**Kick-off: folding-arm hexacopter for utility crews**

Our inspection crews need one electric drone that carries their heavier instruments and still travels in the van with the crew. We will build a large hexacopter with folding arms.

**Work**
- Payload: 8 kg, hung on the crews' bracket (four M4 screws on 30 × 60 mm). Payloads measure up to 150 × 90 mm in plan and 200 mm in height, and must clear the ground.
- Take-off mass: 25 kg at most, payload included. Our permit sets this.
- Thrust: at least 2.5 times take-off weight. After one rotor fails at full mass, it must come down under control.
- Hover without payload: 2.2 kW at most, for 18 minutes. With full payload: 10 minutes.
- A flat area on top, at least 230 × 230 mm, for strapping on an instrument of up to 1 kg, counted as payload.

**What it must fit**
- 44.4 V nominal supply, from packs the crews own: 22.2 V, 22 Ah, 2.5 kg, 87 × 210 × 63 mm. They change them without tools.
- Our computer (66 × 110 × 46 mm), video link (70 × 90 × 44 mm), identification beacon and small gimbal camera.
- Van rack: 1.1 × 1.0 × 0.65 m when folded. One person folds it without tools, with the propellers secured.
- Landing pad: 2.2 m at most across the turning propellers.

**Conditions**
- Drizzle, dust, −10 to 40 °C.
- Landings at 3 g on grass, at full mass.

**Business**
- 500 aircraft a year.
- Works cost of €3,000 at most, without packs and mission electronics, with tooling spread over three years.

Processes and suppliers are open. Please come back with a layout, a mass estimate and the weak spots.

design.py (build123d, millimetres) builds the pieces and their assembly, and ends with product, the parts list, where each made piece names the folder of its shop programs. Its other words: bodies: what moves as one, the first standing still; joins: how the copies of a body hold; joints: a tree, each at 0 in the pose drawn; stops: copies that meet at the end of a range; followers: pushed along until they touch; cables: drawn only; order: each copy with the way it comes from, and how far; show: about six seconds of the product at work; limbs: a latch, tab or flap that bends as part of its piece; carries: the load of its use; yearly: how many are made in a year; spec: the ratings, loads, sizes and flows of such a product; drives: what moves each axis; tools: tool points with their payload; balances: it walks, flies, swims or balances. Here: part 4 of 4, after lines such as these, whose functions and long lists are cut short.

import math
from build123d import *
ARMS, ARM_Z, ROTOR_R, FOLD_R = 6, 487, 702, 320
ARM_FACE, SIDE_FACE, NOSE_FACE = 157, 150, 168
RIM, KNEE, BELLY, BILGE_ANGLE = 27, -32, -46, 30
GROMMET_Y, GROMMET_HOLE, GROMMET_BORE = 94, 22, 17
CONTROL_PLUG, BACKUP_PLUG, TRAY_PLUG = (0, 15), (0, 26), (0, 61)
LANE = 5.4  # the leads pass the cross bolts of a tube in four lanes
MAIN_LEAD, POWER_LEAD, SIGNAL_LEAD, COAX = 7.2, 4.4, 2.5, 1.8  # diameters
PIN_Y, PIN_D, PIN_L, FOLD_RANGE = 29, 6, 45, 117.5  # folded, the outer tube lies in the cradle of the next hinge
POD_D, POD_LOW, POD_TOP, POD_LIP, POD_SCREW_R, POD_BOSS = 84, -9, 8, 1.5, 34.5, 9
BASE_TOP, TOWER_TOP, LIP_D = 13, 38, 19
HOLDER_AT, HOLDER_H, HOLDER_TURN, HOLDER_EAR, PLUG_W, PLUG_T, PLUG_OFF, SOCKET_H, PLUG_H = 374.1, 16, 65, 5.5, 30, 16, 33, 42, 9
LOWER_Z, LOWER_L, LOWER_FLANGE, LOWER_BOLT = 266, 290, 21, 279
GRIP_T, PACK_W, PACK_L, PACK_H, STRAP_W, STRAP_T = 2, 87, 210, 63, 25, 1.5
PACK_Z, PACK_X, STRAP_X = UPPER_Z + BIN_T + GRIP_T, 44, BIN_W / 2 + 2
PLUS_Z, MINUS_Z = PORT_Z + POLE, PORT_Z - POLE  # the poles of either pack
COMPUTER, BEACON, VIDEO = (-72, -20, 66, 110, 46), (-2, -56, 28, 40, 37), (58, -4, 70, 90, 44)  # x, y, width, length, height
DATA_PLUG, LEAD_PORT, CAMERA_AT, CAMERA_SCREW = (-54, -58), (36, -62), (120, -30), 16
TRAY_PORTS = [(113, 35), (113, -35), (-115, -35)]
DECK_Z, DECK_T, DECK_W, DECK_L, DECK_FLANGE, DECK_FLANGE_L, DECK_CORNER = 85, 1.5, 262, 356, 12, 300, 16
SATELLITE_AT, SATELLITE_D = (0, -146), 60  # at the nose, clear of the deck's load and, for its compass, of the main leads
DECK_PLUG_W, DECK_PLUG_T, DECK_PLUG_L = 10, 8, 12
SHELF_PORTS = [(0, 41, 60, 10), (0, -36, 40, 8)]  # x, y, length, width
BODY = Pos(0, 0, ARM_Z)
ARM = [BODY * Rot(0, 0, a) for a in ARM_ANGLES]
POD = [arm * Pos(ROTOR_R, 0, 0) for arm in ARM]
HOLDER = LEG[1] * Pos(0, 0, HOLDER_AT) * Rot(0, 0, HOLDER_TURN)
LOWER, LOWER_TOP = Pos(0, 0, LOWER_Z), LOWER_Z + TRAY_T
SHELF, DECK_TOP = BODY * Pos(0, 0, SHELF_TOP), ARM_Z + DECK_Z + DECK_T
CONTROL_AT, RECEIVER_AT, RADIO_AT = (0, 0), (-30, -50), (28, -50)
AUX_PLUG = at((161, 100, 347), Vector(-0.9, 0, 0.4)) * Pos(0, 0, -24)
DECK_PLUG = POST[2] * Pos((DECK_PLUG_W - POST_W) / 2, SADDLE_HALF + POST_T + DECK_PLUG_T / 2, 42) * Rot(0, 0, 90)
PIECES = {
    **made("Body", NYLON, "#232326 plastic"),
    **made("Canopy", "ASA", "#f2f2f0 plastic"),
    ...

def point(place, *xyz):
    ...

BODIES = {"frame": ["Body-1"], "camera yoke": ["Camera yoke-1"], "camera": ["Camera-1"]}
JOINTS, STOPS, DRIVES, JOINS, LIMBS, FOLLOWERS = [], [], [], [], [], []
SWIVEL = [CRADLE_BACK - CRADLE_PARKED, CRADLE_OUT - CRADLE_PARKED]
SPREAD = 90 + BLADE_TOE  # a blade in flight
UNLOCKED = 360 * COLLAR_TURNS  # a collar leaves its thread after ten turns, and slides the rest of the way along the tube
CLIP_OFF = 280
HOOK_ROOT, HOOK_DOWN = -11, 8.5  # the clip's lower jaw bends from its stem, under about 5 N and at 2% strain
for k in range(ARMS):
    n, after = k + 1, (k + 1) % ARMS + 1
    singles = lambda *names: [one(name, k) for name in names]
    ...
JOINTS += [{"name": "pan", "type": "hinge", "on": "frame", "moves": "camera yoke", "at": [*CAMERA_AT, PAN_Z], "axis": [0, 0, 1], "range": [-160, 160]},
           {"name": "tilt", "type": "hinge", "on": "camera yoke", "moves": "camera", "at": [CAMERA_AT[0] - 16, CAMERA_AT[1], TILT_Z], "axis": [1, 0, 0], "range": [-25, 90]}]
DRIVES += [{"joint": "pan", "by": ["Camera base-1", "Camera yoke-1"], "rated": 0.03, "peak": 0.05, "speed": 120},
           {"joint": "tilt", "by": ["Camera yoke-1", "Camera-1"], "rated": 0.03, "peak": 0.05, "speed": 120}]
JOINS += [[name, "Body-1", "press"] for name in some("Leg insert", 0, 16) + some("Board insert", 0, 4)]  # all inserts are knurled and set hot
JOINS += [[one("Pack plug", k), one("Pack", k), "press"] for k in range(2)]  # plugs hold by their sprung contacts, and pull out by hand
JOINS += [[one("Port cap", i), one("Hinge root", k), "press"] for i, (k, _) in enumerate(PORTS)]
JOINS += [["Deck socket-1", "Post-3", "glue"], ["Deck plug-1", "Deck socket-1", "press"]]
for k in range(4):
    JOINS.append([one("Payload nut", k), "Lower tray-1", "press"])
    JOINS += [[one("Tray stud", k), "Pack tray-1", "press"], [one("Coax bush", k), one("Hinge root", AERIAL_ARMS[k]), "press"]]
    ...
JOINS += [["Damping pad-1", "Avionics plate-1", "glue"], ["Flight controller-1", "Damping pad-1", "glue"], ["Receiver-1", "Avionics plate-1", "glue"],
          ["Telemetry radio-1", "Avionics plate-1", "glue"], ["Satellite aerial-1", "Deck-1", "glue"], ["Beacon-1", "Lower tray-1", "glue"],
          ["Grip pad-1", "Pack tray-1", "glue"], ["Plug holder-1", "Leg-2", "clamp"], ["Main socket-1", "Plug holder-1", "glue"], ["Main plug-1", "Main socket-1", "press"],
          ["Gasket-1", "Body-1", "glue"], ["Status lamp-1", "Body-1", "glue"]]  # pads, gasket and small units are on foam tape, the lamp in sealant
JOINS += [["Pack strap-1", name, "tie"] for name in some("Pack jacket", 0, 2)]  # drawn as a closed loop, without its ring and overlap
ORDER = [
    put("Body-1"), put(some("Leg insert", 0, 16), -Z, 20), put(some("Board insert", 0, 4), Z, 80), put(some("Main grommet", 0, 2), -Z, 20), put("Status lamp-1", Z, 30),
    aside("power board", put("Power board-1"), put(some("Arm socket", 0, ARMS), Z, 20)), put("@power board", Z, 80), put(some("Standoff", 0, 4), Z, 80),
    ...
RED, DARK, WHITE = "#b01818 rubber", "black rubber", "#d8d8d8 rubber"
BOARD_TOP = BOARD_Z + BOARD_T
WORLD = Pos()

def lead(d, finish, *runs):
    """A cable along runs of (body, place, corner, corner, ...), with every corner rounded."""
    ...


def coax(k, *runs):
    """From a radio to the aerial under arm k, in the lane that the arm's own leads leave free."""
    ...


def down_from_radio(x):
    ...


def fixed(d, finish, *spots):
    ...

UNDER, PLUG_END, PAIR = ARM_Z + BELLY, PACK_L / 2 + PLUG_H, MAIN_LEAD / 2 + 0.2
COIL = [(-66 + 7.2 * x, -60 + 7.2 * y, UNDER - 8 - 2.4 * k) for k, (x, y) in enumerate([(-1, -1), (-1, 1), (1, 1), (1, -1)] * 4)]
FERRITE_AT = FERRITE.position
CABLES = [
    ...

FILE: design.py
    *[lead(MAIN_LEAD, colour, ("frame", WORLD, (side * PACK_X, PLUG_END, pole), (side * PACK_X, PLUG_END + out, pole), (95, PLUG_END + out, pole)),
           ("frame", HOLDER, (PLUG_OFF - side * PAIR, 30, -PLUG_H / 2), (PLUG_OFF - side * PAIR, PLUG_W / 2, -PLUG_H / 2)))
      for colour, side, pole, out in ((RED, 1, PLUS_Z, 24), (DARK, -1, MINUS_Z, 36))],
    lead(3, DARK, ("frame", HOLDER, (PLUG_OFF, 7, -PLUG_H), (PLUG_OFF, 7, -PLUG_H - 7)), ("frame", AUX_PLUG, (0, 0, 30), (0, 0, 24))),
    lead(4.4, DARK, ("frame", BODY, (*TRAY_PLUG, BOARD_TOP), (*TRAY_PLUG, -19), (0, GROMMET_Y - 5, -19)),
         ("frame", WORLD, (0, GROMMET_Y - 5, UNDER - 20), (60, 38, UNDER - 20), (128, 38, UNDER - 24), (TRAY_PORTS[0][0], TRAY_PORTS[0][1], PACK_Z + 25),
          (*TRAY_PORTS[0], LOWER_TOP + 22), (VIDEO[0] + VIDEO[2] / 2, TRAY_PORTS[0][1], LOWER_TOP + 22))),
    lead(4, DARK, ("frame", SHELF, (0, 22, 15), (0, SHELF_PORTS[0][1], 15), (0, SHELF_PORTS[0][1], -14)), ("frame", BODY, (*CONTROL_PLUG, -16), (*CONTROL_PLUG, BOARD_TOP))),
    lead(2, DARK, ("frame", SHELF, (RADIO_AT[0], RADIO_AT[1] + 8.5, 12), (RADIO_AT[0], -22, 12))),
    lead(3, DARK, ("frame", SHELF, (RECEIVER_AT[0], RECEIVER_AT[1] + 8.5, 6), (RECEIVER_AT[0], -22, 6))),
    lead(2, DARK, ("frame", BODY, (0, 12.5 - NOSE_FACE + 0.5, RIM - 9), (0, -140, RIM - 9), (0, -122, RIM + 3), (0, -22, RIM + 3))),
    lead(2.5, RED, ("frame", SHELF, (12, 22, 10), (12, SHELF_PORTS[0][1], 10), (12, SHELF_PORTS[0][1], -24)), ("frame", BODY, (*BACKUP_PLUG, -20), (*BACKUP_PLUG, BOARD_TOP))),
    lead(3, DARK, ("frame", WORLD, (SATELLITE_AT[0] - SATELLITE_D / 2, SATELLITE_AT[1], DECK_TOP + 4), (-100, SATELLITE_AT[1], DECK_TOP + 4),
                   (-DECK_W / 2 - 1, -160, DECK_TOP + 4), (-DECK_W / 2 - 1, -160, DECK_TOP - 12)), ("frame", DECK_PLUG, (0, 0, DECK_PLUG_L + 5), (0, 0, DECK_PLUG_L))),
    lead(3, DARK, ("frame", DECK_PLUG, (0, 0, -DECK_PLUG_L), (0, 0, -42), (0, -41, -42), (0, -41, -99)),
         ("frame", WORLD, (0, -GROMMET_Y - 4, UNDER - 11)), ("frame", BODY, (0, -GROMMET_Y - 4, -12)),
         ("frame", SHELF, (-5, SHELF_PORTS[1][1], -14), (-5, SHELF_PORTS[1][1], 12), (-5, -22, 12))),
    coax(0, down_from_radio(10), ("frame", ARM[0], (35, -14, 8))),
    coax(3, down_from_radio(-16), ("frame", ARM[3], (22, -14, 8))),
    coax(5, down_from_radio(-13), ("frame", ARM[5], (48, -14, 8))),
    coax(4, ("frame", WORLD, (VIDEO[0] + VIDEO[2] / 2, TRAY_PORTS[1][1], LOWER_TOP + 34), (*TRAY_PORTS[1], LOWER_TOP + 34), (*TRAY_PORTS[1], UNDER - 14),
             (55, -42, UNDER - 14), (3, -GROMMET_Y, UNDER - 14)),
         ("frame", BODY, (3, -GROMMET_Y, -20), (-8, -62, -12)), ("frame", ARM[4], (54, -12, -LANE))),
    lead(2, DARK, ("frame", SHELF, (3, -22, 8), (3, SHELF_PORTS[1][1], 8), (3, SHELF_PORTS[1][1], -16)), ("frame", BODY, (-3, -GROMMET_Y, -14)),
         ("frame", WORLD, (-3, -GROMMET_Y, UNDER - 10), (-48, -67.2, UNDER - 7), *COIL[:-2], (-100, -45, PACK_Z + PACK_H + 5), (*TRAY_PORTS[2], PACK_Z + PACK_H + 4),
          (*TRAY_PORTS[2], LOWER_TOP + 25), (COMPUTER[0] - COMPUTER[2] / 2, TRAY_PORTS[2][1], LOWER_TOP + 25))),
    fixed(3.2, DARK, (*DATA_PLUG, LOWER_TOP - 24), (*DATA_PLUG, FERRITE_AT.Z + 3), (FERRITE_AT.X - 12, FERRITE_AT.Y, FERRITE_AT.Z),
          (FERRITE_AT.X + 13, FERRITE_AT.Y, FERRITE_AT.Z), (*LEAD_PORT, LOWER_Z - 12), (*LEAD_PORT, LOWER_TOP + 18), (LEAD_PORT[0], VIDEO[1] - VIDEO[3] / 2, LOWER_TOP + 18)),
    fixed(2, DARK, (COMPUTER[0] + COMPUTER[2] / 2, BEACON[1], LOWER_TOP + 12), (BEACON[0] - BEACON[2] / 2, BEACON[1], LOWER_TOP + 12)),
    fixed(3, DARK, (VIDEO[0] + VIDEO[2] / 2, CAMERA_AT[1], LOWER_TOP + 15), (*CAMERA_AT, LOWER_TOP + 15), (*CAMERA_AT, LOWER_Z))]

every = lambda kind, value, sides=("",): {f"{kind} {k + 1}{side}": value for k in range(ARMS) for side in sides}
product = {
    "name": "Folding-arm hexacopter",
    "yearly": 500,
    "pieces": PIECES,
    "bodies": BODIES,
    "joins": JOINS,
    "joints": JOINTS,
    "stops": STOPS,
    "limbs": LIMBS,
    "followers": FOLLOWERS,
    "drives": DRIVES,
    "tools": [{"on": "Lower tray-1", "at": [0, 0, LOWER_Z], "payload_kg": 8}],
    "balances": True,  # it flies
    "cables": CABLES,
    "order": ORDER,
    "show": [
        {"move": every("hook", HOOK_DOWN), "seconds": 0.2},
        {"move": every("clip", CLIP_OFF), "seconds": 0.5},
        {"move": every("blade", SPREAD, "ab"), "seconds": 0.8},
        {"move": {**every("rotor", 1800), "pan": 60, "tilt": 60}, "seconds": 2.5, "steady": True},
        {"move": {**every("blade", 0, "ab"), "pan": 0, "tilt": 0}, "seconds": 0.8},
        {"move": {**every("clip", 0), **every("lock", UNLOCKED), **every("cradle", SWIVEL[1])}, "seconds": 0.8},
        {"move": {**every("fold", FOLD_RANGE), **every("hook", 0)}, "seconds": 1.5}],
    "carries": [{"on": ["Lower tray-1"], "newtons": 80}],
    "spec": {
        "grams": 18000,  # with the leads, without the blade clips
        "size": [2 * ROTOR_R + POD_D, None, 588],
        "volts": 44.4,
        "watts": 2200,  # in hover
        "loads": [{"on": "Motor base-1", "newtons": 117, "way": [0, 0, 1], "at": point(POD[0], 0, 0, BASE_TOP)}]},
}
